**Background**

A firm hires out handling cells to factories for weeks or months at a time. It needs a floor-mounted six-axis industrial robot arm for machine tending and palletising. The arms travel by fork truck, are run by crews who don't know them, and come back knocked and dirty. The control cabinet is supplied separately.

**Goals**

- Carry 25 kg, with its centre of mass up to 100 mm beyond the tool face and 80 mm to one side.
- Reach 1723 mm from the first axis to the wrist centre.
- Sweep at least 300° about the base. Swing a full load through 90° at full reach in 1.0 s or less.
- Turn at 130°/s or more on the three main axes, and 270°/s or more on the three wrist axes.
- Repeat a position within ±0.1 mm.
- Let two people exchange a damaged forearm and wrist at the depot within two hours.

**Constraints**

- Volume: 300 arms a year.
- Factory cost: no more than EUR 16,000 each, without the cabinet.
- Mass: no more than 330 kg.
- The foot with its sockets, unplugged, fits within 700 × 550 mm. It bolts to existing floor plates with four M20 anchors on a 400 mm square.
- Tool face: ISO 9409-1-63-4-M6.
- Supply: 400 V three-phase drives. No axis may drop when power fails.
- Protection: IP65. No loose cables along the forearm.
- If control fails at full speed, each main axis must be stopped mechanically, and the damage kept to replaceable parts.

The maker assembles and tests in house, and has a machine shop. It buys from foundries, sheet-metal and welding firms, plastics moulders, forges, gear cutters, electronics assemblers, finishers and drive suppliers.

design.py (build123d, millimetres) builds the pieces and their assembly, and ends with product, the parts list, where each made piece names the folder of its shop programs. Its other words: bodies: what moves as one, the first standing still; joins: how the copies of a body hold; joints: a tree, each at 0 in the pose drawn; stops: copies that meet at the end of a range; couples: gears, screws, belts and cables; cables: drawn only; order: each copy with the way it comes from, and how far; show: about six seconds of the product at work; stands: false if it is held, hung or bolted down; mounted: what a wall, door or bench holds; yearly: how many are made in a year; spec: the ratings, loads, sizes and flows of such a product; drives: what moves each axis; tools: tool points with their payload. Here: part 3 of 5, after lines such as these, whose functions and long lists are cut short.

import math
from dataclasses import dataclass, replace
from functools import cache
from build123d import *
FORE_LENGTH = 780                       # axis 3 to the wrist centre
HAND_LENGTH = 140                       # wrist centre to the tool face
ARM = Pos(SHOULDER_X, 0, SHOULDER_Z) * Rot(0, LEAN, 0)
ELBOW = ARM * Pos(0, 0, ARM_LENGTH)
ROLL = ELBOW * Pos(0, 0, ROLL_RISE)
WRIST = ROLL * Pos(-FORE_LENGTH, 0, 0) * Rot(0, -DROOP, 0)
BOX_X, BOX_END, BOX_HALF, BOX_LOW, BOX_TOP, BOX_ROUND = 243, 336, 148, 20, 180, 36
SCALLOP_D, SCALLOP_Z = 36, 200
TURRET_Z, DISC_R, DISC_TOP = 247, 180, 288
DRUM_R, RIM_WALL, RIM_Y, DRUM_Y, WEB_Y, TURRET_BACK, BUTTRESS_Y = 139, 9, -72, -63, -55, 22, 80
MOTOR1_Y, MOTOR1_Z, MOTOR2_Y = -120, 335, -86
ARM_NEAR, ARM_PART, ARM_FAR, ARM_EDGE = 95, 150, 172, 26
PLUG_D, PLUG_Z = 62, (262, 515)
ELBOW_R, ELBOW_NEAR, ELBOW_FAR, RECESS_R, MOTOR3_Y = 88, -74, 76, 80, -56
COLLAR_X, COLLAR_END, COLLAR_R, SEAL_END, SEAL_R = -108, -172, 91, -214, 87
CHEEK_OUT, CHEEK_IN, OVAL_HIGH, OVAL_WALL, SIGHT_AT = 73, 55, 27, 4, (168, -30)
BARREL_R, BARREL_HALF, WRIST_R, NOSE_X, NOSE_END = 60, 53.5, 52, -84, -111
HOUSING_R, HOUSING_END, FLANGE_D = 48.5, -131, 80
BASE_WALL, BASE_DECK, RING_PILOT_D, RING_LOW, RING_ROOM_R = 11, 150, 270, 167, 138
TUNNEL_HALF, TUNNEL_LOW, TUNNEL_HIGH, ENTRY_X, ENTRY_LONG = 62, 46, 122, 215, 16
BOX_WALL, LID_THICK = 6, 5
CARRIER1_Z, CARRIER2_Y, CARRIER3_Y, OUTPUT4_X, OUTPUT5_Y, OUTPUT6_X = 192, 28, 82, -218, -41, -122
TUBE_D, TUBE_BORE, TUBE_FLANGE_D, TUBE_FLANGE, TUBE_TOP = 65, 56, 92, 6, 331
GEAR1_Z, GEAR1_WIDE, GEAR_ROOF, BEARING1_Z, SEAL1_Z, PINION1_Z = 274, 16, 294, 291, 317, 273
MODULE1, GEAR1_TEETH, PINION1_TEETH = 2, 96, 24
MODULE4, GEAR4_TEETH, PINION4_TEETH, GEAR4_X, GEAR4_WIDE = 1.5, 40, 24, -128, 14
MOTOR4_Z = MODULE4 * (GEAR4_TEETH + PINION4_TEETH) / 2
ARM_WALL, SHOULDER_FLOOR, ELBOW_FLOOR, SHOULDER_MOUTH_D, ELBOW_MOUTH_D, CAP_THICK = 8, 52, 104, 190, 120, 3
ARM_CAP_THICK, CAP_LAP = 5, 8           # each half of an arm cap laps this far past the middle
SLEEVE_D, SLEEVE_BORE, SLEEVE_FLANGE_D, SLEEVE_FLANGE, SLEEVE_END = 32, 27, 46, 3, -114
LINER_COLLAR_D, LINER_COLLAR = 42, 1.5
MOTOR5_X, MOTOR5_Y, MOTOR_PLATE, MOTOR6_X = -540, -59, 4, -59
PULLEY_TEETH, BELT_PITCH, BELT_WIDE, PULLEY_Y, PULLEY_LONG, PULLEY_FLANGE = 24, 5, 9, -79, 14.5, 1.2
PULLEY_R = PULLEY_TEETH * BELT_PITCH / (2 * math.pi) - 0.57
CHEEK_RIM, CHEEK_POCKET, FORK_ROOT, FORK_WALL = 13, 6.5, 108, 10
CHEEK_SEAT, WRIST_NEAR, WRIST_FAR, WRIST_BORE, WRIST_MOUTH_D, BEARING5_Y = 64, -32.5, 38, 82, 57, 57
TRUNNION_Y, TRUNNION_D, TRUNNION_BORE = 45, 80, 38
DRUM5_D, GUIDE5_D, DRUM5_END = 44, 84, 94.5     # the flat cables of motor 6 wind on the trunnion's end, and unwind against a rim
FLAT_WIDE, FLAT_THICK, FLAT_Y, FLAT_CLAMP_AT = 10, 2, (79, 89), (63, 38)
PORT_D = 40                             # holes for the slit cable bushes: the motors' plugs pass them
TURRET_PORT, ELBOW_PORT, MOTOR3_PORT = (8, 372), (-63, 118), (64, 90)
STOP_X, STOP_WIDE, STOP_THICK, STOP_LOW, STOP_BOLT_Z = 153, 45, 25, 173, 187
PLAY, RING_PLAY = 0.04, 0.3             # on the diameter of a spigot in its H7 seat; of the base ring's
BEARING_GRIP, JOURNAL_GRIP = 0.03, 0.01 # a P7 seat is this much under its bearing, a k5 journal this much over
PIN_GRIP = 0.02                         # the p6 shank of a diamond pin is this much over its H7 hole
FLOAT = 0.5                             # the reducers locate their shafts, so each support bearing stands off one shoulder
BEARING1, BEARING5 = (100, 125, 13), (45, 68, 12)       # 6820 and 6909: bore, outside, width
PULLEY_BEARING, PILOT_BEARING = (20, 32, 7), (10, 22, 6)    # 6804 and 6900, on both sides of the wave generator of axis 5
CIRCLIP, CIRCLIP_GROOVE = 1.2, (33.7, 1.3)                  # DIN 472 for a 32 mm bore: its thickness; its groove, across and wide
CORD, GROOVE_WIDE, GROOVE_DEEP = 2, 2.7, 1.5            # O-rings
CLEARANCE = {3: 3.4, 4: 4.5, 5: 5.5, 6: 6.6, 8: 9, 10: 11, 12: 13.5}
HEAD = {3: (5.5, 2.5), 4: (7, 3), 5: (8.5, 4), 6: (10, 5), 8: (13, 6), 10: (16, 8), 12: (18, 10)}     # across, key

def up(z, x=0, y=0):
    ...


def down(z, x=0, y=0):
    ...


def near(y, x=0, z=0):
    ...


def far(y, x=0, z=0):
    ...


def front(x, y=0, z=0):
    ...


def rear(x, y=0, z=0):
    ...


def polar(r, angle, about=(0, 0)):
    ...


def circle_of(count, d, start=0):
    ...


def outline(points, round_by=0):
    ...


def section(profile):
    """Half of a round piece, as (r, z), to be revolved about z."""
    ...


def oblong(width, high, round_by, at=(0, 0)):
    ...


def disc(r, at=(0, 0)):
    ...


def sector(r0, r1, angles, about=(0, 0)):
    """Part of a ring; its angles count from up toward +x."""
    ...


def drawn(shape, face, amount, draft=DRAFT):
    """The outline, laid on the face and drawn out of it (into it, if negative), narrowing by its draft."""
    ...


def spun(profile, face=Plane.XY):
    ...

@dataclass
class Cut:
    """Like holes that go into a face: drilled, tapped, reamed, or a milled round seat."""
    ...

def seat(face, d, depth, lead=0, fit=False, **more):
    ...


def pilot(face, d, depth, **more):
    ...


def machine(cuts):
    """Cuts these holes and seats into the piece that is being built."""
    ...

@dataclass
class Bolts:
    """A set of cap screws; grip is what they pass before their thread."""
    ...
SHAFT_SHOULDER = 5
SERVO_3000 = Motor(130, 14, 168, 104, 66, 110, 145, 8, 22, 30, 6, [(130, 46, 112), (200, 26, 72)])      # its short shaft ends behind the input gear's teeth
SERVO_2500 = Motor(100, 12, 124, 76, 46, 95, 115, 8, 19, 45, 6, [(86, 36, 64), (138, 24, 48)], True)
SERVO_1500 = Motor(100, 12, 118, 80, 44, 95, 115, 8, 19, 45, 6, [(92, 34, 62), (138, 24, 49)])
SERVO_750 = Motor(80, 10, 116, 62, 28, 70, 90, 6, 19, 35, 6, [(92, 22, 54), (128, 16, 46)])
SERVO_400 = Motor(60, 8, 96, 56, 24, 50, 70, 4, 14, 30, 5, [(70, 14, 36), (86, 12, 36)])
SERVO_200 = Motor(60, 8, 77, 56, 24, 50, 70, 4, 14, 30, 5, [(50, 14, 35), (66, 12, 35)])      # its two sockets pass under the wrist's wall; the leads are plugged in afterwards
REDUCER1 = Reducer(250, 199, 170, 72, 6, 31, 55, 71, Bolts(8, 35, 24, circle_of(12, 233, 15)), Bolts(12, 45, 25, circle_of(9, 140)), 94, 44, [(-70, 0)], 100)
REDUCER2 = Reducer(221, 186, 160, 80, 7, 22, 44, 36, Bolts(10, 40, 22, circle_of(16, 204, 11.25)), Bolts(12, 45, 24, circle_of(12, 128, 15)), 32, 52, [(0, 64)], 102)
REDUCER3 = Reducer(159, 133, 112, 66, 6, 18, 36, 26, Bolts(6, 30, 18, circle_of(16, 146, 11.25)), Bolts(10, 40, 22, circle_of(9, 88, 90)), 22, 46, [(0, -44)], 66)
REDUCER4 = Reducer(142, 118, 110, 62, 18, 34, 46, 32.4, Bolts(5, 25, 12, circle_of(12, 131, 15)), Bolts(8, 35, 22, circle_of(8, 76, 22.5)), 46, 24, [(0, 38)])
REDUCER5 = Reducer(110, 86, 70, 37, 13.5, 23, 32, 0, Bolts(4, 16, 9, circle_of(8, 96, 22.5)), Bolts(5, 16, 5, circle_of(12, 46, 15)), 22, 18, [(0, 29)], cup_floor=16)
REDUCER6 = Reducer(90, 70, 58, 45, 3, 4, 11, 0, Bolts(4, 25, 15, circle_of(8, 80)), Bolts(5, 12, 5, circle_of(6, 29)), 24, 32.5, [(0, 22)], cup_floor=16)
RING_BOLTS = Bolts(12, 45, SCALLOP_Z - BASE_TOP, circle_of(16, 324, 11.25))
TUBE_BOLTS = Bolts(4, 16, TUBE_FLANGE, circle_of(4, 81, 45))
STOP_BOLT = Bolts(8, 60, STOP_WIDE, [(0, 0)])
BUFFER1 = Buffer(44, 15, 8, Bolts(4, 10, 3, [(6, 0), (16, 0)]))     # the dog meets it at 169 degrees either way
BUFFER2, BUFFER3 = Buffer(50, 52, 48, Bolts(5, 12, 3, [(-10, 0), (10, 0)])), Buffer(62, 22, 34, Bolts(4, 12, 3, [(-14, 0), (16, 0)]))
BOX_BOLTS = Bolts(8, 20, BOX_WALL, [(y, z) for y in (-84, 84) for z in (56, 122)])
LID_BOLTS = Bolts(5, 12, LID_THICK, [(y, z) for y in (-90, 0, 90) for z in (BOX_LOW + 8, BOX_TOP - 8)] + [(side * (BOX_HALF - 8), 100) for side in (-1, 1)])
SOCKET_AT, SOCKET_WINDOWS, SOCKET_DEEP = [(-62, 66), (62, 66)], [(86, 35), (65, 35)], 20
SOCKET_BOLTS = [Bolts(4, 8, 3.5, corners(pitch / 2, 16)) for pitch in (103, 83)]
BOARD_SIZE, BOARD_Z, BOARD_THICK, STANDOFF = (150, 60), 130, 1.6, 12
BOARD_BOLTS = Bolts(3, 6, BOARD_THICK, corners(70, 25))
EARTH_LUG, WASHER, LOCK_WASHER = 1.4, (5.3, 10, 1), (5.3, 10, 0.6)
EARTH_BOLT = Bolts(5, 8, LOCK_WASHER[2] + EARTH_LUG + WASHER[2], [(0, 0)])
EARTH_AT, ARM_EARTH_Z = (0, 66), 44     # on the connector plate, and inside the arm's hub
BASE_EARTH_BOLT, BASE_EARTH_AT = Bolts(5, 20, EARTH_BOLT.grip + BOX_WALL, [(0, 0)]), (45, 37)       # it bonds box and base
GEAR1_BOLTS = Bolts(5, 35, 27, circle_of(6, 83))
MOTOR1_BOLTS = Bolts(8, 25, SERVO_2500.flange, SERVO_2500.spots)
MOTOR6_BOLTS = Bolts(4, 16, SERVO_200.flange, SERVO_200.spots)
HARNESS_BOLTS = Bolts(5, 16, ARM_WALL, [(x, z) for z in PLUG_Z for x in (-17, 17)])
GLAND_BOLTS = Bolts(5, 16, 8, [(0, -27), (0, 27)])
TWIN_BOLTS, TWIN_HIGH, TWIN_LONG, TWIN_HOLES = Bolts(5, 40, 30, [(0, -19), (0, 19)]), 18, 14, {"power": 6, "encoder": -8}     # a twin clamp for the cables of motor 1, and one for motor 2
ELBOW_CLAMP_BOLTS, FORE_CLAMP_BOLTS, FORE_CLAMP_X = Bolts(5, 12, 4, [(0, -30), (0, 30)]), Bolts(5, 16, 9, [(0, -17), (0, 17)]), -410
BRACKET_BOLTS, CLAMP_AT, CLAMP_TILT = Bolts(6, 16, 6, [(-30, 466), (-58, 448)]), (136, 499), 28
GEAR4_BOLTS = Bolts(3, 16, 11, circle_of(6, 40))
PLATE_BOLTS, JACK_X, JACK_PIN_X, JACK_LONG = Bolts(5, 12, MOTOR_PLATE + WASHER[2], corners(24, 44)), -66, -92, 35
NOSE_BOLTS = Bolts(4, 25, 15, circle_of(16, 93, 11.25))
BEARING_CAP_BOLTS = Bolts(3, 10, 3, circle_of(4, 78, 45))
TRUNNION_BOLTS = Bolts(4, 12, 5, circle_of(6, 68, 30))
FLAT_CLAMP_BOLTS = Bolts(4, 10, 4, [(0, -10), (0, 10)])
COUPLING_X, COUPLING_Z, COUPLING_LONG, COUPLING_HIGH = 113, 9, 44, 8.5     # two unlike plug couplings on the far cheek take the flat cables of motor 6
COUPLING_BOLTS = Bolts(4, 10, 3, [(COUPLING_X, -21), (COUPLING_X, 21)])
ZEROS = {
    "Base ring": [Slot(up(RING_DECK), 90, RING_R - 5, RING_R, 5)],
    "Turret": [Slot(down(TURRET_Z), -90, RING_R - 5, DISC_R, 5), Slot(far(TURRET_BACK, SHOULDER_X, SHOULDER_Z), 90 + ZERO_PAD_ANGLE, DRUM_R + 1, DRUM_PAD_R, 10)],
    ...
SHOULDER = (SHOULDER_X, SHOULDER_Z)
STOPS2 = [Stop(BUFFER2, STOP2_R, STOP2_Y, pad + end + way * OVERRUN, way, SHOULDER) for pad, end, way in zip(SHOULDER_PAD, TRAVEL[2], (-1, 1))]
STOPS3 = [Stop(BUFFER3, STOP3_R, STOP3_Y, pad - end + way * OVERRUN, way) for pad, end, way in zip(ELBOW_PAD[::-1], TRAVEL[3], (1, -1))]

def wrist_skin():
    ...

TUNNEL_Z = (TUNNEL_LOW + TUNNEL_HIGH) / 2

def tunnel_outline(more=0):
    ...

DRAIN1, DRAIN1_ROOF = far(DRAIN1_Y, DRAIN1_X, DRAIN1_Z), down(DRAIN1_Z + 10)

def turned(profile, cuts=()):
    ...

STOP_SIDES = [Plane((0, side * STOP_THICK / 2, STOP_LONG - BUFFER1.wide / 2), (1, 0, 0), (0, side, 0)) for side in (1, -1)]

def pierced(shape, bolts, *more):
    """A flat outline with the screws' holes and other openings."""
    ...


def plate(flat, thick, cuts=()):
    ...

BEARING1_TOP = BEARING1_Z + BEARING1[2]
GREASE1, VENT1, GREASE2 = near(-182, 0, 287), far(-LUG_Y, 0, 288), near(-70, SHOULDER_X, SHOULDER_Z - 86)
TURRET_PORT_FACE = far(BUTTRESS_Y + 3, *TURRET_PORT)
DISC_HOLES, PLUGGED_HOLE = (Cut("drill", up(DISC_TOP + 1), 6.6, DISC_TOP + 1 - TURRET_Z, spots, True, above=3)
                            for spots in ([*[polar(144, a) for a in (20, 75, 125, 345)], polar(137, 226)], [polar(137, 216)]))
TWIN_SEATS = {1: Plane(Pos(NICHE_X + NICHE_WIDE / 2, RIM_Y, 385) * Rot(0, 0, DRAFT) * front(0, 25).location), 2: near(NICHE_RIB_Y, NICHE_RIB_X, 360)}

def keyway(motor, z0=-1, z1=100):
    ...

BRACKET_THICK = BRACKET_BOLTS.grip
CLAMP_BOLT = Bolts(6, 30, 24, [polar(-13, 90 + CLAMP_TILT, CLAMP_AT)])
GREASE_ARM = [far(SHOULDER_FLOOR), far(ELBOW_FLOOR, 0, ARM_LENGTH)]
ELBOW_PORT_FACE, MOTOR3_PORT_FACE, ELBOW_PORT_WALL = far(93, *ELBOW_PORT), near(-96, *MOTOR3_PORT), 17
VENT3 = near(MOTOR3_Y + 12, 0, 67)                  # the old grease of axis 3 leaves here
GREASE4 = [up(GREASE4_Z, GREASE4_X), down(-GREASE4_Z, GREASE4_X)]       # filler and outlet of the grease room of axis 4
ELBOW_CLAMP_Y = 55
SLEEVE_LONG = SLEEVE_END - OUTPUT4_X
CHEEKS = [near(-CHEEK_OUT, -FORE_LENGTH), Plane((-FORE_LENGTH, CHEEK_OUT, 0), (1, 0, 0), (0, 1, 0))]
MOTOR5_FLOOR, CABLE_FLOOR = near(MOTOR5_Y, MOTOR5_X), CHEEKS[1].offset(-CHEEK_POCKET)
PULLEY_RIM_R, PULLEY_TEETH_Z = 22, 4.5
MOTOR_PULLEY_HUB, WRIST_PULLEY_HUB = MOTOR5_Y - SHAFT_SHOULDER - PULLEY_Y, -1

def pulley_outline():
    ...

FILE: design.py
def pulley_profile(hub):
    bore = SERVO_400.shaft_d / 2
    return [(bore + 0.5, -hub), (13, -hub), (13, 3), (PULLEY_RIM_R, 3), (PULLEY_RIM_R, PULLEY_TEETH_Z), (PULLEY_R, PULLEY_TEETH_Z), (PULLEY_R, PULLEY_LONG), (bore, PULLEY_LONG), (bore, 0.5 - hub)]


def pulley(hub):
    with BuildPart() as wheel:
        revolve(section(pulley_profile(hub)), Axis.Z)
        with BuildSketch(up(PULLEY_TEETH_Z)):
            Circle(PULLEY_RIM_R)
            add(pulley_outline(), mode=Mode.SUBTRACT)
        extrude(amount=PULLEY_LONG, mode=Mode.SUBTRACT)
        keyway(SERVO_400, -hub)
    return wheel.part


def make_motor_pulley():
    return pulley(MOTOR_PULLEY_HUB)


def make_wrist_pulley():
    return pulley(WRIST_PULLEY_HUB)


PULLEY_BOSS, PULLEY_SCREW_SUNK = 4, 3
PULLEY_FLANGE_PROFILE = [(0, -PULLEY_BOSS), (SERVO_400.shaft_d / 2 - 0.4, -PULLEY_BOSS), (SERVO_400.shaft_d / 2 - 0.1, 0.3 - PULLEY_BOSS), (SERVO_400.shaft_d / 2 - 0.1, 0),
                         (PULLEY_RIM_R, 0), (PULLEY_RIM_R, PULLEY_FLANGE), (0, PULLEY_FLANGE)]
PULLEY_FLANGE_CUTS = [seat(up(PULLEY_FLANGE), 10, PULLEY_SCREW_SUNK),
                      Cut("drill", up(PULLEY_FLANGE - PULLEY_SCREW_SUNK), CLEARANCE[5], PULLEY_BOSS + PULLEY_FLANGE - PULLEY_SCREW_SUNK, through=True)]


def make_pulley_flange():       # its boss centres it in the pulley's bore, and sinks the screw
    return turned(PULLEY_FLANGE_PROFILE, PULLEY_FLANGE_CUTS)


CAP_SPIGOT, CAP_R, CAP_LIP, CAP_BOSS, CAP_BOSS_R = 3.5, 43, 1, 9, 19.5
CAP_SEAT_R, CAP_FLOOR = (PULLEY_BEARING[1] - JOURNAL_GRIP) / 2, BEARING_CAP_BOLTS.grip - CAP_LIP
CIRCLIP_SEAT = CAP_FLOOR - PULLEY_BEARING[2]
BEARING_CAP_PROFILE = [(CAP_SEAT_R + 0.3, -CAP_BOSS), (CAP_BOSS_R, -CAP_BOSS), (CAP_BOSS_R, -CAP_SPIGOT), (REDUCER5.out_d / 2 - 0.5, -CAP_SPIGOT), ((REDUCER5.out_d - PLAY) / 2, 0.5 - CAP_SPIGOT),
                       ((REDUCER5.out_d - PLAY) / 2, 0), (CAP_R, 0), (CAP_R, CAP_FLOOR + CAP_LIP), (14.5, CAP_FLOOR + CAP_LIP), (14.5, CAP_FLOOR), (CAP_SEAT_R, CAP_FLOOR), (CAP_SEAT_R, 0.3 - CAP_BOSS)]
BEARING_CAP_CUTS = [BEARING_CAP_BOLTS.clear(up(BEARING_CAP_BOLTS.grip))]


def make_bearing_cap():
    """It closes reducer 5. Its bearing takes the belt's pull, and between lip and circlip the wave generator's thrust either way; in steel its seat stays tight when warm."""
    return turned(BEARING_CAP_PROFILE, [*BEARING_CAP_CUTS, seat(up(CIRCLIP_SEAT), *CIRCLIP_GROOVE)])


TRUNNION_LONG, JOURNAL5 = DRUM5_END - TRUNNION_Y, BEARING5_Y - TRUNNION_Y
WINDOW5_DEEP = DRUM5_END - CHEEK_OUT - 0.5
TRUNNION_PROFILE = [(TRUNNION_BORE / 2 + 1, 0), (TRUNNION_D / 2 - 0.5, 0), ((TRUNNION_D - PLAY) / 2, 0.5), ((TRUNNION_D - PLAY) / 2, TRUNNION_BOLTS.grip), (BEARING5[0] / 2 + 2.5, TRUNNION_BOLTS.grip),
                    (BEARING5[0] / 2 + 2.5, JOURNAL5 - FLOAT), (BEARING5[0] / 2, JOURNAL5 - FLOAT), (BEARING5[0] / 2, JOURNAL5 + BEARING5[2] + 1), (DRUM5_D / 2, JOURNAL5 + BEARING5[2] + 3),
                    (DRUM5_D / 2, TRUNNION_LONG), (TRUNNION_BORE / 2 + 1, TRUNNION_LONG), (TRUNNION_BORE / 2, TRUNNION_LONG - 1), (TRUNNION_BORE / 2, 1)]
TRUNNION_CUTS = [TRUNNION_BOLTS.clear(down(0)), seat(up(TRUNNION_LONG), 20, WINDOW5_DEEP, spots=[(-(DRUM5_D + TRUNNION_BORE) / 4, 0)])]


def make_trunnion():
    """It turns with the wrist. The flat cables are gripped in its bore, and come out through its window onto the drum."""
    return turned(TRUNNION_PROFILE, TRUNNION_CUTS)


HOUSING5_LONG, HOUSING5_FACE, HOUSING5_FLOOR = DRUM5_END - CHEEK_IN, CHEEK_OUT - CHEEK_IN, BEARING5_Y + BEARING5[2] - CHEEK_IN
HOUSING5_SEAT_R = (BEARING5[1] - BEARING_GRIP) / 2
BEARING_HOUSING_PROFILE = [(HOUSING5_SEAT_R + 0.5, 0), (REDUCER5.body_d / 2 - 0.5, 0), ((REDUCER5.body_d - PLAY) / 2, 0.5), ((REDUCER5.body_d - PLAY) / 2, CHEEK_SEAT - CHEEK_IN),
                           (REDUCER5.flange_d / 2, CHEEK_SEAT - CHEEK_IN), (REDUCER5.flange_d / 2, HOUSING5_FACE), (GUIDE5_D / 2 + 2, HOUSING5_FACE), (GUIDE5_D / 2 + 2, HOUSING5_LONG),
                           (GUIDE5_D / 2, HOUSING5_LONG), (GUIDE5_D / 2, HOUSING5_FACE), (HOUSING5_SEAT_R - 2.5, HOUSING5_FACE), (HOUSING5_SEAT_R - 2.5, HOUSING5_FLOOR),
                           (HOUSING5_SEAT_R, HOUSING5_FLOOR), (HOUSING5_SEAT_R, 0.5)]
BEARING_HOUSING_CUTS = [REDUCER5.case_bolts.clear(down(CHEEK_SEAT - CHEEK_IN)), seat(up(HOUSING5_LONG), 26, WINDOW5_DEEP, spots=[polar(GUIDE5_D / 2 + 1, -53)])]


def make_bearing_housing():
    """It carries the trunnion's bearing in the far cheek; its rim guides the spiral of the flat cables."""
    return turned(BEARING_HOUSING_PROFILE, BEARING_HOUSING_CUTS)


# ================================================================ wrist and axis 6
NOSE_LONG, NOSE_SPIGOT = NOSE_X - NOSE_END, MOTOR6_X - NOSE_X
WRIST_CUTS = [
    pilot(near(-BARREL_HALF), REDUCER5.out_d, BARREL_HALF + OUTPUT5_Y),
    REDUCER5.out_bolts.clear(near(OUTPUT5_Y)), replace(REDUCER5.dowel_seat(near(OUTPUT5_Y)), depth=WRIST_NEAR - OUTPUT5_Y, through=True),
    pilot(far(BARREL_HALF), TRUNNION_D, BARREL_HALF - TRUNNION_Y),
    seat(far(TRUNNION_Y), WRIST_MOUTH_D, TRUNNION_Y - WRIST_FAR + 1, 0.5), TRUNNION_BOLTS.tap(far(TRUNNION_Y), TRUNNION_Y - WRIST_FAR),
    REDUCER5.out_bolts.sink(far(WRIST_NEAR), 9.5, WRIST_NEAR - OUTPUT5_Y - REDUCER5.out_bolts.grip),
    pilot(front(NOSE_X), WRIST_BORE, NOSE_SPIGOT + 1),
    NOSE_BOLTS.tap(front(NOSE_X)),
]


@cache
def wrist_room():
    with BuildPart() as room:
        add(drawn(disc(BARREL_R - 6), near(WRIST_NEAR), WRIST_NEAR - WRIST_FAR, 0))
        add(drawn(disc(WRIST_BORE / 2 + 0.5), front(0), 1 - MOTOR6_X, 0))
        add(drawn(oblong(200, 200, 0), near(WRIST_NEAR), WRIST_NEAR - WRIST_FAR, 0), mode=Mode.INTERSECT)
    return room.part


def make_wrist_housing():
    with BuildPart() as wrist:
        add(wrist_skin())
        add(wrist_room(), mode=Mode.SUBTRACT)
        machine([*WRIST_CUTS, *ZEROS["Wrist housing"]])
    return wrist.part


NOSE_FLOOR = NOSE_X - OUTPUT6_X - REDUCER6.long - 0.5
NOSE_PROFILE = [(SERVO_200.pilot / 2 + GROOVE_WIDE, -NOSE_SPIGOT), (WRIST_BORE / 2 - 0.5, -NOSE_SPIGOT), ((WRIST_BORE - PLAY) / 2, 0.5 - NOSE_SPIGOT), ((WRIST_BORE - PLAY) / 2, 0), (WRIST_R + 1, 0), (WRIST_R + 1, 7),
                (WRIST_R - 0.5, 8.5), (WRIST_R - 0.5, NOSE_LONG - 2), (WRIST_R - 2.5, NOSE_LONG), (REDUCER6.body_d / 2 + 0.5, NOSE_LONG), (REDUCER6.body_d / 2, NOSE_LONG - 0.5), (REDUCER6.body_d / 2, NOSE_FLOOR),
                (SERVO_200.pilot / 2, NOSE_FLOOR), (SERVO_200.pilot / 2, GROOVE_DEEP - NOSE_SPIGOT), (SERVO_200.pilot / 2 + GROOVE_WIDE, GROOVE_DEEP - NOSE_SPIGOT)]
NOSE_CUTS = [NOSE_BOLTS.sink(up(NOSE_LONG), 12, NOSE_LONG - NOSE_BOLTS.grip), NOSE_BOLTS.clear(up(NOSE_BOLTS.grip)),
             REDUCER6.case_bolts.tap(up(NOSE_LONG)), MOTOR6_BOLTS.tap(down(-NOSE_SPIGOT))]


def make_wrist_nose():
    return turned(NOSE_PROFILE, NOSE_CUTS)


HOUSING_LONG, CASE6_FLANGE = NOSE_END - HOUSING_END, REDUCER6.flange_to - REDUCER6.flange_from
SCREW_ROOM_R, SCREW_ROOM = 35, 4        # the tool's screws may stand through the flange and run in this recess
HOUSING_PROFILE = [(REDUCER6.flange_d / 2 + 0.5, 0.3), (HOUSING_R, 0.3), (HOUSING_R, HOUSING_LONG - 2), (HOUSING_R - 2, HOUSING_LONG),
                   (SCREW_ROOM_R, HOUSING_LONG), (SCREW_ROOM_R, HOUSING_LONG - SCREW_ROOM), (REDUCER6.out_d / 2 + 0.5, HOUSING_LONG - SCREW_ROOM),
                   (REDUCER6.out_d / 2 + 0.5, CASE6_FLANGE + 2), (REDUCER6.body_d / 2 + 0.5, CASE6_FLANGE + 2), (REDUCER6.body_d / 2 + 0.5, CASE6_FLANGE),
                   (REDUCER6.flange_d / 2, CASE6_FLANGE), (REDUCER6.flange_d / 2, 0.8)]
HOUSING_CUTS = [REDUCER6.case_bolts.sink(up(HOUSING_LONG), 8, HOUSING_LONG - REDUCER6.case_bolts.grip), REDUCER6.case_bolts.clear(up(REDUCER6.case_bolts.grip), REDUCER6.case_bolts.grip - CASE6_FLANGE)]


def make_flange_housing():
    return turned(HOUSING_PROFILE, [*HOUSING_CUTS, *ZEROS["Flange housing"]])


# tool face to ISO 9409-1-63-4-M6: outside 80 h8, recess 40 H7, four M6 and a 6 H7 dowel hole on 63
FLANGE_LONG, FLANGE_THICK, FLANGE_SPIGOT_D = HAND_LENGTH + OUTPUT6_X, 8, 18
FLANGE_PROFILE = [(0, -3), (FLANGE_SPIGOT_D / 2 - 0.5, -3), ((FLANGE_SPIGOT_D - PLAY) / 2, -2.5), ((FLANGE_SPIGOT_D - PLAY) / 2, 0), (REDUCER6.out_d / 2 - 2, 0), (REDUCER6.out_d / 2 - 2, FLANGE_LONG - FLANGE_THICK),
                  (FLANGE_D / 2, FLANGE_LONG - FLANGE_THICK), (FLANGE_D / 2, FLANGE_LONG - 0.8), (FLANGE_D / 2 - 0.8, FLANGE_LONG), (0, FLANGE_LONG)]
FLANGE_CUTS = [pilot(up(FLANGE_LONG), 40, 6), REDUCER6.out_bolts.sink(up(FLANGE_LONG - 6), 9.5, FLANGE_LONG - 6 - REDUCER6.out_bolts.grip), REDUCER6.out_bolts.clear(up(REDUCER6.out_bolts.grip)),
               Cut("tap", up(FLANGE_LONG), 6, FLANGE_THICK, circle_of(4, 63, 45), True), Cut("ream", up(FLANGE_LONG), 6, FLANGE_THICK, [(0, 31.5)], True),
               REDUCER6.dowel_seat(down(0).rotated((0, 0, 180)))]


def make_tool_flange():
    return turned(FLANGE_PROFILE, [*FLANGE_CUTS, *ZEROS["Tool flange"]])


# ================================================================ bought parts
def hexagon(across):
    return outline(circle_of(6, across / math.cos(math.radians(30))))


@cache
def cap_screw(size, length):
    head, key = HEAD[size]
    with BuildPart() as screw:
        revolve(section([(0, -length), (0.4 * size, -length), (size / 2, 0.1 * size - length), (size / 2, 0), (head / 2, 0), (head / 2, 0.9 * size), (head / 2 - 0.1 * size, size), (0, size)]), Axis.Z)
        add(drawn(hexagon(key), up(size), -0.55 * size, 0), mode=Mode.SUBTRACT)
    return screw.part


def make_pulley_screw():
    with BuildPart() as screw:
        revolve(section([(0, -12), (2.5, -12), (2.5, 0), (4.75, 0), (4.75, 0.4), (3.8, 1.8), (1.9, 2.75), (0, 2.75)]), Axis.Z)
        add(drawn(hexagon(3), up(2.75), -1.8, 0), mode=Mode.SUBTRACT)
    return screw.part


def make_jack_bolt():
    with BuildPart() as bolt:
        extrude(hexagon(7), 2.8, (0, 0, 1))
        add(drawn(disc(2), up(0), -JACK_LONG, 0))
    return bolt.part


def make_jack_nut():
    return plate((hexagon(7) - disc(2)).face(), 3.2)


@cache
def ring_piece(bore, outside, high):
    return turned([(bore / 2, 0), (outside / 2, 0), (outside / 2, high), (bore / 2, high)])


@cache
def dowel(d, length):
    return turned([(0, 0), (0.4 * d, 0), (d / 2, 0.1 * d), (d / 2, length - 0.1 * d), (0.4 * d, length), (0, length)])


@cache
def diamond_pin(d, length):     # the second locator of a joint; its head bears on two lands, so it stops a turn but gives way along its x
    big, r, shank, land, slope = (d + PIN_GRIP) / 2, (d - PLAY) / 2, length / 2, d / 4, math.tan(math.radians(30))
    wide = land / 2 + slope * math.sqrt(r ** 2 - land ** 2 / 4)
    with BuildPart() as pin:
        revolve(section([(0, 0), (0.4 * d, 0), (big, 0.1 * d), (big, shank), (r, shank), (r, length - 0.1 * d), (0.4 * d, length), (0, length)]), Axis.Z)
        with BuildSketch(up(shank)):
            Circle(d)
            Polygon((wide, 0), (0, wide / slope), (-wide, 0), (0, -wide / slope), mode=Mode.SUBTRACT)
        extrude(amount=length - shank, mode=Mode.SUBTRACT)
    return pin.part


@cache
def o_ring(bore):
    with BuildPart() as ring:
        Torus((bore + CORD) / 2, CORD / 2)
    return ring.part


def lip_seal(bore, outside, wide):
    r, big = bore / 2, outside / 2 + 0.15
    return turned([(big, 0), (big, wide), (r + 1, wide), (r + 1, wide - 3), (r - 0.3, 2), (r + 1.5, 0.5), (r + 3, 0.5), (r + 3, wide - 2), (big - 2, wide - 2), (big - 2, 0)])


def race_wall(bore, outside):
    return min(3.2, 0.16 * (outside - bore))


def bearing_inner(bore, outside, wide):
    r, wall = bore / 2, race_wall(bore, outside)
    return turned([(r + 0.5, 0), (r + wall, 0), (r + wall, wide), (r + 0.5, wide), (r, wide - 0.5), (r, 0.5)])


def bearing_outer(bore, outside, wide):
    """With its balls and seals, as one."""
    r, big, land = bore / 2 + race_wall(bore, outside) + 0.05, outside / 2, outside / 2 - race_wall(bore, outside) - 0.3
    return turned([(big - 0.5, 0), (big, 0.5), (big, wide - 0.5), (big - 0.5, wide), (land, wide), (land, wide - 0.6), (r, wide - 0.6), (r, 0.6), (land, 0.6), (land, 0)])


@cache
def make_grease_plug():
    with BuildPart() as plug:
        revolve(section([(0, -8), (5, -8), (5, 0), (7, 0), (7, 3), (0, 3)]), Axis.Z)
        add(drawn(hexagon(5), up(3), -5, 0), mode=Mode.SUBTRACT)
    return plug.part


def make_circlip():
    r = CIRCLIP_GROOVE[0] / 2
    with BuildSketch() as clip:
        add([sector(r - 3.2, r, (15, 180)), sector(r - 3.2, r, (180, 345))])
        with PolarLocations(r - 2.8, 2, 90 - 25, 100):
            Circle(2.5)
            Circle(1.25, mode=Mode.SUBTRACT)
    return plate(clip.sketch.face(), CIRCLIP)


def make_tube_liner():
    """Its brim throws water clear of the seal's track."""
    r, brim = TUBE_BORE / 2, TUBE_D / 2 + 7.5
    return turned([(r - 1.5, -20), (r + 0.05, -19), (r + 0.05, 0), (brim - 2, 0), (brim - 2, -1.5), (brim, -1.5), (brim, 1.5), (r + 2.5, 3), (r, 2.5), (r - 1.5, 0)])


def make_sleeve_liner():
    """Its collar lies between the sleeve and the roll flange."""
    r, end, back = SLEEVE_BORE / 2, SLEEVE_LONG + 1, -SLEEVE_FLANGE - LINER_COLLAR
    return turned([(r, back), (LINER_COLLAR_D / 2, back), (LINER_COLLAR_D / 2, -SLEEVE_FLANGE), (r + 0.05, -SLEEVE_FLANGE), (r + 0.05, end - 1), (r - 0.5, end), (r - 1.5, end - 2), (r - 1.5, back + 2)])


@cache
def blanking_plug(hole):        # drawn free
    r = hole / 2
    return turned([(0, -8), (r - 0.3, -8), (r + 0.15, -6), (r + 0.15, 0), (r + 1.5, 0), (r + 1.5, 1), (r, 2), (0, 2)])

@cache
def make_buffer(axis):
    b = {1: BUFFER1, 2: BUFFER2, 3: BUFFER3}[axis]
    return plate(oblong(b.long, b.wide, 2), b.high, [b.bolts.sink(up(b.high), HEAD[b.bolts.size][0] + 1, b.high - b.bolts.grip), b.bolts.clear(up(b.bolts.grip))])


def lead_coupling(d):
    """A keyed plug and its socket, locked together, on a foot."""
    ear = abs(COUPLING_BOLTS.spots[0][1]) - COUPLING_Z
    with BuildPart() as coupling:
        extrude(pierced(oblong(14, ear + 11, 2, (0, ear / 2)), Bolts(4, 0, 0, [(0, ear)])), COUPLING_BOLTS.grip, (0, 0, 1))
        add(drawn(disc(d / 2, (0, COUPLING_HIGH)), rear(-COUPLING_LONG / 2), COUPLING_LONG, 0))
    return coupling.part


def make_flat_cable_clamp():
    """Its jaws are drawn shut."""
    high = FLAT_Y[1] + FLAT_WIDE / 2 - CHEEK_OUT + CHEEK_POCKET
    with BuildPart() as clamp:
        extrude(pierced(oblong(14, 30, 2), FLAT_CLAMP_BOLTS), FLAT_CLAMP_BOLTS.grip, (0, 0, 1))
        add(drawn(oblong(14, 10, 2), up(0), high, 0))
        add(drawn(oblong(16, FLAT_THICK, 0), up(high), -2 * FLAT_WIDE, 0), mode=Mode.SUBTRACT)
    return clamp.part


def make_arm_plug():
    """Its skirt is drawn free; the lip catches behind the arm's wall."""
    r = PLUG_D / 2 - 3
    return turned([(0, 0), (PLUG_D / 2 - 0.5, 0), (PLUG_D / 2, 0.5), (PLUG_D / 2, 3), (r + 0.4, 3), (r + 0.4, 9.4), (r + 1.2, 9.6), (r - 1, 13), (r - 3, 13), (r - 3, 3), (0, 3)])


# each cable's diameter and its lane in the harness: nine lie round the power cable of motor 3, and those of motors 1 and 2 beside them
LAYER = {"encoder 3": 6, "power 6": 7.5, "encoder 6": 6, "power 5": 7.5, "encoder 5": 6, "encoder 4": 6, "power 4": 7.5, "earth": 3.5, "user": 6.5}
LANES = {"power 3": (9, (0, 0)), **{name: (d, polar(10, 360 * k / len(LAYER))) for k, (name, d) in enumerate(LAYER.items())},
         "power 1": (11, (-18, -8)), "encoder 1": (6, (-8, -15.5)), "power 2": (11, (-18, 8)), "encoder 2": (6, (-8, 15.5))}
SPREAD = 1.35       # the lanes part in each seal, so that rubber closes round every cable
MOTOR3_LANES = {"power 3": 7, "encoder 3": -8}


def make_cable_entry():     # drawn free: the tunnel squeezes it by a tenth
    with BuildSketch() as seal:
        add(tunnel_outline(2.4))
        for d, (u, v) in LANES.values():
            add(disc(d / 2, (SPREAD * u, TUNNEL_Z - SPREAD * v)), mode=Mode.SUBTRACT)
    return plate(seal.sketch.face(), ENTRY_LONG)


# The bushes are slit to each hole, and are drawn free; their bores squeeze them shut on the cables
BUSH_R, BUSH_LONG, BUSH_RIM_R, BUSH_RIM, RIM_ROOM = PORT_D / 2 + 0.6, 14, PORT_D / 2 + 3, 4, 3.2
BUSH_SQUEEZE = 1.8      # on the radius of a bush that no gland or clamp presses
ELBOW_BUSH_END = ELBOW_CLAMP_Y - 8
ELBOW_BUSH_LONG = ELBOW_PORT_FACE.origin.Y + 3 - ELBOW_BUSH_END
INTO_ARM = ["power 3", *LAYER]
INTO_ELBOW = [name for name in INTO_ARM if name != "earth"]


def cable_holes(names, long):
    return [Cut("drill", up(0), d, long, [(SPREAD * u, SPREAD * v)], True) for d, (u, v) in map(LANES.get, names)]


def cable_bush(names):
    """A gland presses its rim on the wall."""
    half = [(0, 0), (BUSH_R - 1.5, 0), (BUSH_R, -1), (BUSH_R, (BUSH_RIM - BUSH_LONG) / 2), (BUSH_RIM_R, (BUSH_RIM - BUSH_LONG) / 2)]
    return turned([*half, *[(r, -BUSH_LONG - z) for r, z in half[::-1]]], cable_holes(names, BUSH_LONG))


def make_elbow_cable_bush():
    """Its long tail lies in the clamp inside the elbow."""
    lip = 3 - ELBOW_BUSH_LONG
    return turned([(0, 0), (BUSH_R - 1.5, 0), (BUSH_R, -2), (BUSH_R, lip), (BUSH_RIM_R, lip), (BUSH_RIM_R, lip - 2), (BUSH_R, lip - 3), (0, lip - 3)], cable_holes(INTO_ELBOW, ELBOW_BUSH_LONG))


def make_small_cable_bush():
    r = PORT_D / 2 + BUSH_SQUEEZE
    return turned([(0, -BUSH_LONG), (PORT_D / 2 - 1, -BUSH_LONG), (r, 4 - BUSH_LONG), (r, 0), (BUSH_RIM_R, 0), (BUSH_RIM_R - 1, 3), (0, 3)],
                  [Cut("drill", up(3), LANES[name][0], BUSH_LONG + 3, [(x, 0)], True) for name, x in MOTOR3_LANES.items()])


def make_flat_cable_bush():
    r = TRUNNION_BORE / 2 + BUSH_SQUEEZE
    with BuildPart() as bush:
        revolve(section([(0, 0), (TRUNNION_BORE / 2 - 1, 0), (r, 4), (r, BUSH_LONG), (0, BUSH_LONG)]), Axis.Z)
        for z, _, _ in SERVO_200.plugs:
            add(drawn(oblong(FLAT_WIDE, FLAT_THICK, 0.9, (-MOTOR6_X - z, 0)), up(0), BUSH_LONG, 0), mode=Mode.SUBTRACT)
    return bush.part


@cache
def make_cable_gland():
    """Its two halves latch together round the bush."""
    return plate(pierced(oblong(52, 70, 20), GLAND_BOLTS, disc(PORT_D / 2)), GLAND_BOLTS.grip, [seat(down(0), 2 * BUSH_RIM_R + 1.2, RIM_ROOM)])


@cache
def make_twin_clamp():
    """Its screws draw its halves onto the two cables."""
    with BuildPart() as clamp:
        extrude(pierced(oblong(TWIN_LONG, 48, 2), TWIN_BOLTS), TWIN_BOLTS.grip, (0, 0, 1))
        machine([Cut("drill", rear(TWIN_LONG / 2), LANES[f"{name} 1"][0], TWIN_LONG, [(y, TWIN_HIGH)], True) for name, y in TWIN_HOLES.items()])
    return clamp.part


def panel_socket(bolts, window, pins):
    """The power socket has pins, the signal socket has contact sleeves."""
    pitch = 2 * bolts.spots[0][0]
    with BuildPart() as socket:
        extrude(pierced(oblong(pitch + 10, 43, 4), bolts), bolts.grip, (0, 0, 1))
        add(drawn(oblong(pitch - 10, 43, 4), up(bolts.grip), 22, 0))
        add(drawn(oblong(window[0] - 2, window[1] - 1, 3), up(26), -14, 0), mode=Mode.SUBTRACT)
        add(drawn(oblong(window[0] - 2, window[1] - 2, 3), up(0), -SOCKET_DEEP, 0))
        with BuildSketch(up(12)):
            with GridLocations(window[0] // 9, 7, 8, 4):
                Circle(1.25)
        extrude(amount=9 if pins else -9, mode=Mode.ADD if pins else Mode.SUBTRACT)
    return socket.part


def make_user_socket():
    with BuildPart() as socket:
        revolve(section([(0, -12), (10, -12), (10, 0), (13, 0), (13, 20), (15, 20), (15, 30), (11, 30), (11, 18), (0, 18)]), Axis.Z)
        extrude(hexagon(27), 6, (0, 0, 1))
    return socket.part


@cache
def make_earth_lug():
    with BuildPart() as lug:
        extrude(pierced(oblong(10, 22, 4, (0, -6)), Bolts(5, 0, 0, [(0, 0)])), EARTH_LUG, (0, 0, 1))
        add(drawn(oblong(6, 8, 1, (0, -13)), up(EARTH_LUG), 5, 0))
    return lug.part


def make_eye_bolt():
    with BuildPart() as eye:
        revolve(section([(0, -13), (4, -13), (4, 0), (10, 0), (10, 2), (6, 6), (0, 6)]), Axis.Z)
        with Locations(near(0, 0, 18)):
            Torus(14, 4)
    return eye.part


def make_cable_clamp():     # for the hose of the user's tool
    return plate(pierced(oblong(22, 36, 4, (0, -2)), Bolts(6, 0, 0, [(0, -13)]), disc(7, (0, 5))), CLAMP_BOLT.grip)


HARNESS_HIGH, ELBOW_CLAMP_HIGH, FORE_CLAMP_HIGH = 21, ELBOW_PORT[0] - COLLAR_X, -MOTOR5_Y - FORE_CLAMP_BOLTS.grip
HARNESS_TAP = Cut("tap", down(0), 5, 10, [(x, 0) for x, _ in HARNESS_BOLTS.spots[:2]], True)


def bundle_clamp(bore, high, bolts=None):
    """Its hinged ring is drawn shut. It has inserts in its foot, or holes for these screws."""
    long, thick = (70, bolts.grip) if bolts else (46, 12)
    with BuildPart() as clamp:
        with BuildSketch(near(7)):
            add(oblong(long, thick, 1.5, (0, thick / 2)))
            add(oblong(18, high, 0, (0, high / 2)))
            with Locations((0, high)):
                Circle(bore / 2 + 4)
                Circle(bore / 2, mode=Mode.SUBTRACT)
        extrude(amount=14)
        machine([bolts.clear(up(thick).rotated((0, 0, 90))) if bolts else HARNESS_TAP])
    return clamp.part


def make_belt():        # drawn without its 120 teeth
    span = MOTOR5_X + FORE_LENGTH
    with BuildPart() as belt:
        with BuildSketch():
            with Locations((span / 2, 0)):
                SlotCenterToCenter(span, 2 * PULLEY_R + 3.6)
                SlotCenterToCenter(span, 2 * PULLEY_R, mode=Mode.SUBTRACT)
        extrude(amount=BELT_WIDE)
    return belt.part


def plugs(m, z0, z1):
    half = m.frame / 2
    for z, wide, high in m.plugs:
        if z0 < z < z1:
            add(drawn(oblong(wide, wide, wide / 8, (0, z)), near(half / 2), half / 2 - high + (wide / 2 if high - half > 30 else 0), 0))
            add(drawn(disc(0.4 * wide, (0, z)), near(half / 2), half / 2 - high, 0))


def brake_profile(m):
    bore, r, (z0, z1) = m.shaft_d / 2 + 3.05, m.cap_d / 2 - 4 if m.tail_brake else 0.4 * m.frame, m.brake_span
    return [(bore, z0), (r, z0), (r, z1), (bore, z1)]


def brake(m):
    """Springs close it; 24 V lifts it."""
    return turned(brake_profile(m))


def encoder(m):
    """The multi-turn encoder in its cap, on the motor's tail."""
    top, r = m.long + m.cap_long, m.cap_d / 2
    with BuildPart() as cap:
        revolve(section([(0, m.long), (r, m.long), (r - 1, top - 4), (r - 5, top), (0, top)]), Axis.Z)
        plugs(m, m.long, top)
        if m.tail_brake:
            add(drawn(disc(r - 4), up(m.long), m.brake_span[1] + 3 - m.long, 0), mode=Mode.SUBTRACT)
    return cap.part


def stator(m):
    """The motor's frame with its windings and power plug."""
    half, neck, room = m.frame / 2, m.flange + m.frame / 6, HEAD[m.screw][0] / 2 + 1.5
    with BuildSketch() as frame:
        RectangleRounded(m.frame, m.frame, 2)
        for x, y in m.spots:        # channels for the screws
            add(oblong(4 * room, 4 * room, room, (x + math.copysign(room, x), y + math.copysign(room, y))), mode=Mode.SUBTRACT)
    with BuildPart() as motor:
        extrude(pierced(oblong(m.frame, m.frame, m.frame / 8), Bolts(m.screw, 0, 0, m.spots)), m.flange, (0, 0, 1))
        add(spun([(0, -4), (m.pilot / 2 - 0.5, -4), ((m.pilot - PLAY) / 2, -3.5), ((m.pilot - PLAY) / 2, 0), (0, 0)]))
        add(drawn(disc(min(half - 1, m.bolt_circle / 2 - room)), up(m.flange), m.long - m.flange, 0))
        seam = 0.66 * m.long
        for z0, z1 in ((neck, seam - 0.5), (seam + 0.5, m.long)):
            add(drawn(frame.sketch.face(), up(z0), z1 - z0, 0))
        plugs(m, 0, m.long)
        add(spun(brake_profile(m)), mode=Mode.SUBTRACT)
        add(spun([(0, -4), *[(r + 0.05, z + (0.2 if k > 2 else -0.2 if k else 0)) for k, (r, z) in enumerate(rotor_core(m))], (0, m.brake_span[1] + 2.2)]), mode=Mode.SUBTRACT)
    return motor.part


def rotor_core(m):
    journal, core, end = m.shaft_d / 2 + 3, m.frame / 4, m.long - 16 if m.tail_brake else 0.62 * m.long
    return [(journal, -4), (journal, m.flange + 8), (core, m.flange + 8), (core, end), (journal, end), (journal, m.brake_span[1] + 2)]


def shaft_key(m, z0, z1):
    add(drawn(oblong(m.key, z1 - z0, m.key / 2 - 0.01, (0, (z0 + z1) / 2)), rear(0), m.key_top, 0))


def rotor(m):
    """Shaft and magnets; the motor comes with its key."""
    r = m.shaft_d / 2 - 0.01
    with BuildPart() as shaft:
        revolve(section([(0, -m.shaft_long), (r - 0.5, -m.shaft_long), (r, 0.5 - m.shaft_long), (r, -SHAFT_SHOULDER), (r + 3.01, -SHAFT_SHOULDER), *rotor_core(m)[1:], (0, m.brake_span[1] + 2)]), Axis.Z)
        shaft_key(m, 1.5 - m.shaft_long, -0.55 * m.shaft_long if m.key == 5 else -SHAFT_SHOULDER - 4)
        machine([m.end_tap])
    return shaft.part


def race(g):
    """Where the main bearing holds the output in the case, and where the output ends."""
    top = g.long - (14 if g.ring_d else 4)
    return (g.case_from + top) / 2 - 3, (g.case_from + top) / 2 + 3, top


def reducer_case(g, *taps):
    z0, z1, top = race(g)
    inner, body, flange = g.out_d / 2 + 0.05, (g.body_d - PLAY) / 2, (g.flange_d - PLAY) / 2
    groove = [(body, g.flange_to + 6), (body - GROOVE_DEEP, g.flange_to + 6), (body - GROOVE_DEEP, g.flange_to + 6 + GROOVE_WIDE), (body, g.flange_to + 6 + GROOVE_WIDE)] if g.bore else []
    back = [(body, g.flange_to), *groove, (body, g.long - 0.5), (body - 0.5, g.long)] if g.flange_to < g.long else []
    mouth = g.out_d / 2 if g.cup_floor else g.input_d / 2 + 2
    lid = [(inner, g.long)] if g.ring_d else [(mouth, g.long), (mouth, top + 0.5), (inner, top + 0.5)]
    return turned([(inner, g.case_from), (body, g.case_from), (body, g.flange_from), (flange, g.flange_from), (flange, g.flange_to), *back, *lid,
                   (inner, z1), (inner - 3, z1), (inner - 3, z0), (inner, z0)], [g.case_bolts.clear(up(g.flange_to), g.flange_to - g.flange_from), *taps])


def output_profile(g):
    z0, z1, top = race(g)
    r = (g.out_d - PLAY) / 2
    return [(r - 0.5, 0), (r, 0.5), (r, z0 - 0.05), (r - 3, z0 - 0.05), (r - 3, z1 + 0.05), (r, z1 + 0.05), (r, top)]


def carrier(g):
    """Output of a cycloidal reducer, with its three crankshafts and their spur gears."""
    top, r = race(g)[2], g.ring_d / 2
    bore = [(g.input_d / 2 + 0.05, top), (g.input_d / 2 + 0.05, g.input_from - 0.2), (g.bore / 2, g.input_from - 0.2)] if g.input_d > g.bore else [(g.bore / 2, top)]
    inner, outer = g.input_d / 2 + 0.3, g.out_d / 2 - 2
    with BuildPart() as output:
        revolve(section([(g.bore / 2, 0), (r, 0), (r, GROOVE_DEEP), (r + GROOVE_WIDE, GROOVE_DEEP), (r + GROOVE_WIDE, 0), *output_profile(g), *bore]), Axis.Z)
        wheel = (outer - inner) / 2
        with PolarLocations(inner + wheel, 3, 90):
            add(spun([(0, top), (0.3 * wheel, top), (0.3 * wheel, top + 1), (wheel, top + 1), (wheel, top + 10), (0.7 * wheel, top + 10), (0.7 * wheel, top + 8), (0.3 * wheel, top + 8), (0.3 * wheel, top + 12), (0, top + 12)]))
        cranks = [seat(down(0), 0.4 * r, 5, spots=circle_of(3, 1.25 * r, -90))] if g.input_d < g.bore else []
        machine([g.out_tap, g.dowel_hole, *cranks])
    return output.part


def flexspline(g, *seats):
    """Output of a strain-wave reducer: the crossed-roller ring and the cup."""
    top, cup, floor = race(g)[2], g.out_d / 2 - 7, g.cup_floor or g.input_from - 0.05
    lip = [(cup, top)] if g.cup_floor else [(cup - 2, top), (cup - 2, top - 1), (cup, top - 1)]
    return turned([(g.bore / 2, 0), *output_profile(g), *lip, (cup, floor), (g.bore / 2, floor)], [g.out_tap, g.dowel_hole, *seats])


def wave_profile(g, bore, end):
    top, cup, hub = race(g)[2], g.out_d / 2 - 7.1, g.input_d / 2
    low = max(top - 10, g.input_from + 1)
    return [(bore / 2, g.input_from), (hub, g.input_from), (hub, low), (cup, low), (cup, top - 1.05), (hub, top - 1.05), (hub, end)]


SLEEVE1_TOP, WAVE4_END = GEAR1_Z + 3 - CARRIER1_Z, GEAR4_X - GEAR4_BOLTS.grip - OUTPUT4_X
WAVE5_END = OUTPUT5_Y - PULLEY_Y + PULLEY_LONG - PULLEY_BOSS - 0.5
SLEEVE1_TAP, WAVE4_TAP = GEAR1_BOLTS.tap(up(SLEEVE1_TOP), 11), GEAR4_BOLTS.tap(up(WAVE4_END), 7)
WAVE5_TAP = Cut("tap", up(WAVE5_END), 5, 12, through=True)
CASE5_TAP = BEARING_CAP_BOLTS.tap(up(REDUCER5.long), 8)
PULLEY_BEARING_Z, PILOT_BEARING_Z = REDUCER5.long + CIRCLIP_SEAT, REDUCER5.cup_floor - PILOT_BEARING[2] - 0.5
OUTPUT_SEATS = {4: seat(down(0), SLEEVE_D + 2 * GROOVE_WIDE, GROOVE_DEEP), 5: seat(up(REDUCER5.cup_floor), PILOT_BEARING[1], REDUCER5.cup_floor - PILOT_BEARING_Z + FLOAT),
                6: seat(down(0), FLANGE_SPIGOT_D, 4)}


def make_input_sleeve():
    g = REDUCER1
    return turned([(g.bore / 2, g.input_from), ((g.input_d - PLAY) / 2, g.input_from), ((g.input_d - PLAY) / 2, SLEEVE1_TOP), (g.bore / 2, SLEEVE1_TOP)], [SLEEVE1_TAP])


def input_gear(g, m, span):
    """Sits on the motor's shaft; span is from the reducer's output face to the motor's face."""
    top, floor, hub, r = span - SHAFT_SHOULDER, span - m.shaft_long - 0.5, m.shaft_d / 2 + 8, m.shaft_d / 2
    step = max(race(g)[2] + 11, floor - 7)
    with BuildPart() as gear:
        revolve(section([(3.3, g.input_from), (g.input_d / 2, g.input_from), (g.input_d / 2, step), (hub, step), (hub, top), (r, top), (r, floor), (3.3, floor)]), Axis.Z)
        keyway(m, floor, top)
    return gear.part


def make_roll_wave_generator():
    return turned([*wave_profile(REDUCER4, SLEEVE_D + 2, WAVE4_END), (SLEEVE_D / 2 + 1, WAVE4_END)], [WAVE4_TAP])


def make_pitch_wave_generator():
    """The pulley clamps one bearing against its collar; the other sits on its tip."""
    shoulder, r, tip = OUTPUT5_Y - PULLEY_Y, SERVO_400.shaft_d / 2 - 0.01, (PILOT_BEARING[0] + JOURNAL_GRIP) / 2
    journal, seat_end = PULLEY_BEARING[0] / 2, PILOT_BEARING_Z + PILOT_BEARING[2]
    *cam, (hub, top), collar = wave_profile(REDUCER5, PILOT_BEARING[0] + 3, PULLEY_BEARING_Z)
    dish = [(CAP_BOSS_R + 1.5, top), (CAP_BOSS_R + 1.5, REDUCER5.long - CAP_BOSS - 1), (hub, REDUCER5.long - CAP_BOSS - 1)]
    with BuildPart() as shaft:
        revolve(section([(0, PILOT_BEARING_Z), (tip, PILOT_BEARING_Z), (tip, seat_end), (cam[0][0], seat_end), *cam, *dish, collar,
                         (journal, PULLEY_BEARING_Z), (journal, shoulder), (r, shoulder), (r, WAVE5_END), (0, WAVE5_END)]), Axis.Z)
        shaft_key(SERVO_400, shoulder + 1, WAVE5_END - 1)
        machine([WAVE5_TAP])
    return shaft.part


def make_flange_wave_generator():
    end = MOTOR6_X - SHAFT_SHOULDER - OUTPUT6_X
    with BuildPart() as hub:
        revolve(section([*wave_profile(REDUCER6, SERVO_200.shaft_d, end), (SERVO_200.shaft_d / 2, end)]), Axis.Z)
        keyway(SERVO_200)
    return hub.part


# ================================================================ where everything stands
def at(face, frame=Location(), turn=0):
    return frame * face.location * Rot(0, 0, turn)


WORLD = Location()
LID = at(rear(BOX_END))
BOARD = at(down(LID_THICK - STANDOFF, 0, BOARD_Z), LID)
MOTOR = {1: at(up(MOTOR1_Z, 0, MOTOR1_Y), turn=-90), 2: at(near(MOTOR2_Y, *SHOULDER), turn=180), 3: at(near(MOTOR3_Y), ELBOW, -90),
         4: at(rear(COLLAR_X, 0, MOTOR4_Z), ROLL, 90), 5: at(far(MOTOR5_Y, MOTOR5_X), ROLL, 90), 6: at(rear(MOTOR6_X), WRIST, -90)}
SERVO = {1: SERVO_2500, 2: SERVO_3000, 3: SERVO_1500, 4: SERVO_750, 5: SERVO_400, 6: SERVO_200}
CASE = {1: at(up(CARRIER1_Z)), 2: at(near(CARRIER2_Y, *SHOULDER)), 3: at(near(CARRIER3_Y), ELBOW),
        4: at(rear(OUTPUT4_X), ROLL), 5: at(near(OUTPUT5_Y, -FORE_LENGTH), ROLL), 6: at(rear(OUTPUT6_X), WRIST)}
OUTPUT = {**CASE, 2: at(near(CARRIER2_Y), ARM), 5: at(near(OUTPUT5_Y), WRIST)}
CYCLOIDS = {1: REDUCER1, 2: REDUCER2, 3: REDUCER3}
STRAIN_WAVES = {4: REDUCER4, 5: REDUCER5, 6: REDUCER6}
ROTOR1, ROTOR4 = MOTOR[1] * Rot(0, 0, 180 / PINION1_TEETH), MOTOR[4] * Rot(0, 0, 180 / PINION4_TEETH)
EARTHS = [at(down(0, *EARTH_AT), LID, 180), at(far(SHOULDER_FLOOR, 0, ARM_EARTH_Z), ARM, 90), at(rear(BOX_X + BOX_WALL, *BASE_EARTH_AT), turn=-90)]
MOTOR_PLATE_AT = at(MOTOR5_FLOOR, ROLL)
PULLEYS = [at(near(PULLEY_Y, MOTOR5_X), ROLL, 90), at(near(PULLEY_Y, -FORE_LENGTH), ROLL)]
SHAFT_SCREW, LONG_SHAFT_SCREW = Bolts(6, 16, 3.5, [(0, 0)]), Bolts(6, 60, 47, [(0, 0)])
INPUT_SCREW = Bolts(6, 45, 32, [(0, 0)])
END_WASHER = (6.4, 25, 3)
SHAFT_ENDS = [at(down(-SERVO[k].shaft_long - 0.5), MOTOR[k]) for k in (1, 4)]
SHAFT6_END, SMALL_END_WASHER, SMALL_SHAFT_SCREW = at(down(-SERVO[6].shaft_long - 0.5), MOTOR[6]), (5.3, 20, 2), Bolts(5, 12, 2.5, [(0, 0)])
STOP_AT = at(up(STOP_LOW, STOP_X + STOP_WIDE / 2))
GREASE_PLUGS = [at(GREASE1), at(GREASE2), *[at(face, ARM) for face in GREASE_ARM], at(VENT1), at(VENT3, ELBOW), *[at(face, ROLL) for face in GREASE4], at(DRAIN1)]
BUFFERS = {1: [at(face, STOP_AT) for face in STOP_SIDES], 2: [at(stop.face) for stop in STOPS2], 3: [at(stop.face, ELBOW) for stop in STOPS3]}
DISC_PLUGS = [at(up(DISC_TOP + 1.5 + (DISC_R - 22 - math.hypot(*spot)) / 9, *spot)) for spot in (*DISC_HOLES.spots, *PLUGGED_HOLE.spots)]
COVER_PLUGS = [at(cheek.offset(OVAL_HIGH), ROLL) * Pos(*SIGHT_AT) for cheek in CHEEKS]
COUPLINGS = [at(CABLE_FLOOR, ROLL) * Pos(COUPLING_X, side * COUPLING_Z) * Rot(0, 0, 90 - 90 * side) for side in (-1, 1)]
CAP_Y = ARM_FAR + ARM_CAP_THICK
CAP_HALVES = [far(ARM_FAR).location, far(CAP_Y).location * Rot(180, 0, 0)]
GLANDS = [at(TURRET_PORT_FACE), at(far(CAP_Y), ARM), at(far(CAP_Y), ELBOW)]

# name: the screws, and each face that their heads bear on
SCREWS = {
    "Ring screw": (RING_BOLTS, [at(up(SCALLOP_Z))]),
    "Stop screw": (STOP_BOLT, [at(rear(STOP_X + STOP_WIDE, 0, STOP_BOLT_Z))]),
    **{f"Buffer {k} screw": (b.bolts, [at(up(b.bolts.grip), place) for place in BUFFERS[k]]) for k, b in enumerate((BUFFER1, BUFFER2, BUFFER3), 1)},
    "Carrier 1 screw": (REDUCER1.out_bolts, [at(down(RING_LOW))]),
    "Tube screw": (TUBE_BOLTS, [at(down(RING_LOW - TUBE_FLANGE))]),
    "Box screw": (BOX_BOLTS, [at(rear(BOX_X + BOX_WALL))]),
    "Plate screw": (LID_BOLTS, [at(up(LID_THICK), LID)]),
    **{name: (bolts, [at(up(LID_THICK + bolts.grip, *spot), LID)]) for name, bolts, spot in zip(("Socket screw", "Signal socket screw"), SOCKET_BOLTS, SOCKET_AT)},
    "Board screw": (BOARD_BOLTS, [at(up(BOARD_THICK), BOARD)]),
    "Earth screw": (EARTH_BOLT, [at(up(EARTH_BOLT.grip), place) for place in EARTHS[:2]]),
    "Base earth screw": (BASE_EARTH_BOLT, [at(up(EARTH_BOLT.grip), EARTHS[2])]),
    "Case 1 screw": (REDUCER1.case_bolts, [at(down(REDUCER1.flange_from), CASE[1])]),
    "Centre gear screw": (GEAR1_BOLTS, [at(up(BEARING1_TOP))]),
    "Gland screw": (GLAND_BOLTS, [at(up(GLAND_BOLTS.grip), place) for place in GLANDS]),
    "Twin clamp screw": (TWIN_BOLTS, [at(face.offset(TWIN_BOLTS.grip)) for face in TWIN_SEATS.values()]),
    "Motor 1 screw": (MOTOR1_BOLTS, [at(up(MOTOR1_BOLTS.grip), MOTOR[1])]),
    "Pinion screw": (SHAFT_SCREW, [at(up(END_WASHER[2]), end) for end in SHAFT_ENDS]),
    "Bracket screw": (BRACKET_BOLTS, [at(far(TURRET_BACK + BRACKET_THICK))]),
    "Clamp screw": (CLAMP_BOLT, [at(near(TURRET_BACK - CLAMP_BOLT.grip))]),
    "Case 2 screw": (REDUCER2.case_bolts, [at(down(REDUCER2.flange_from), CASE[2])]),
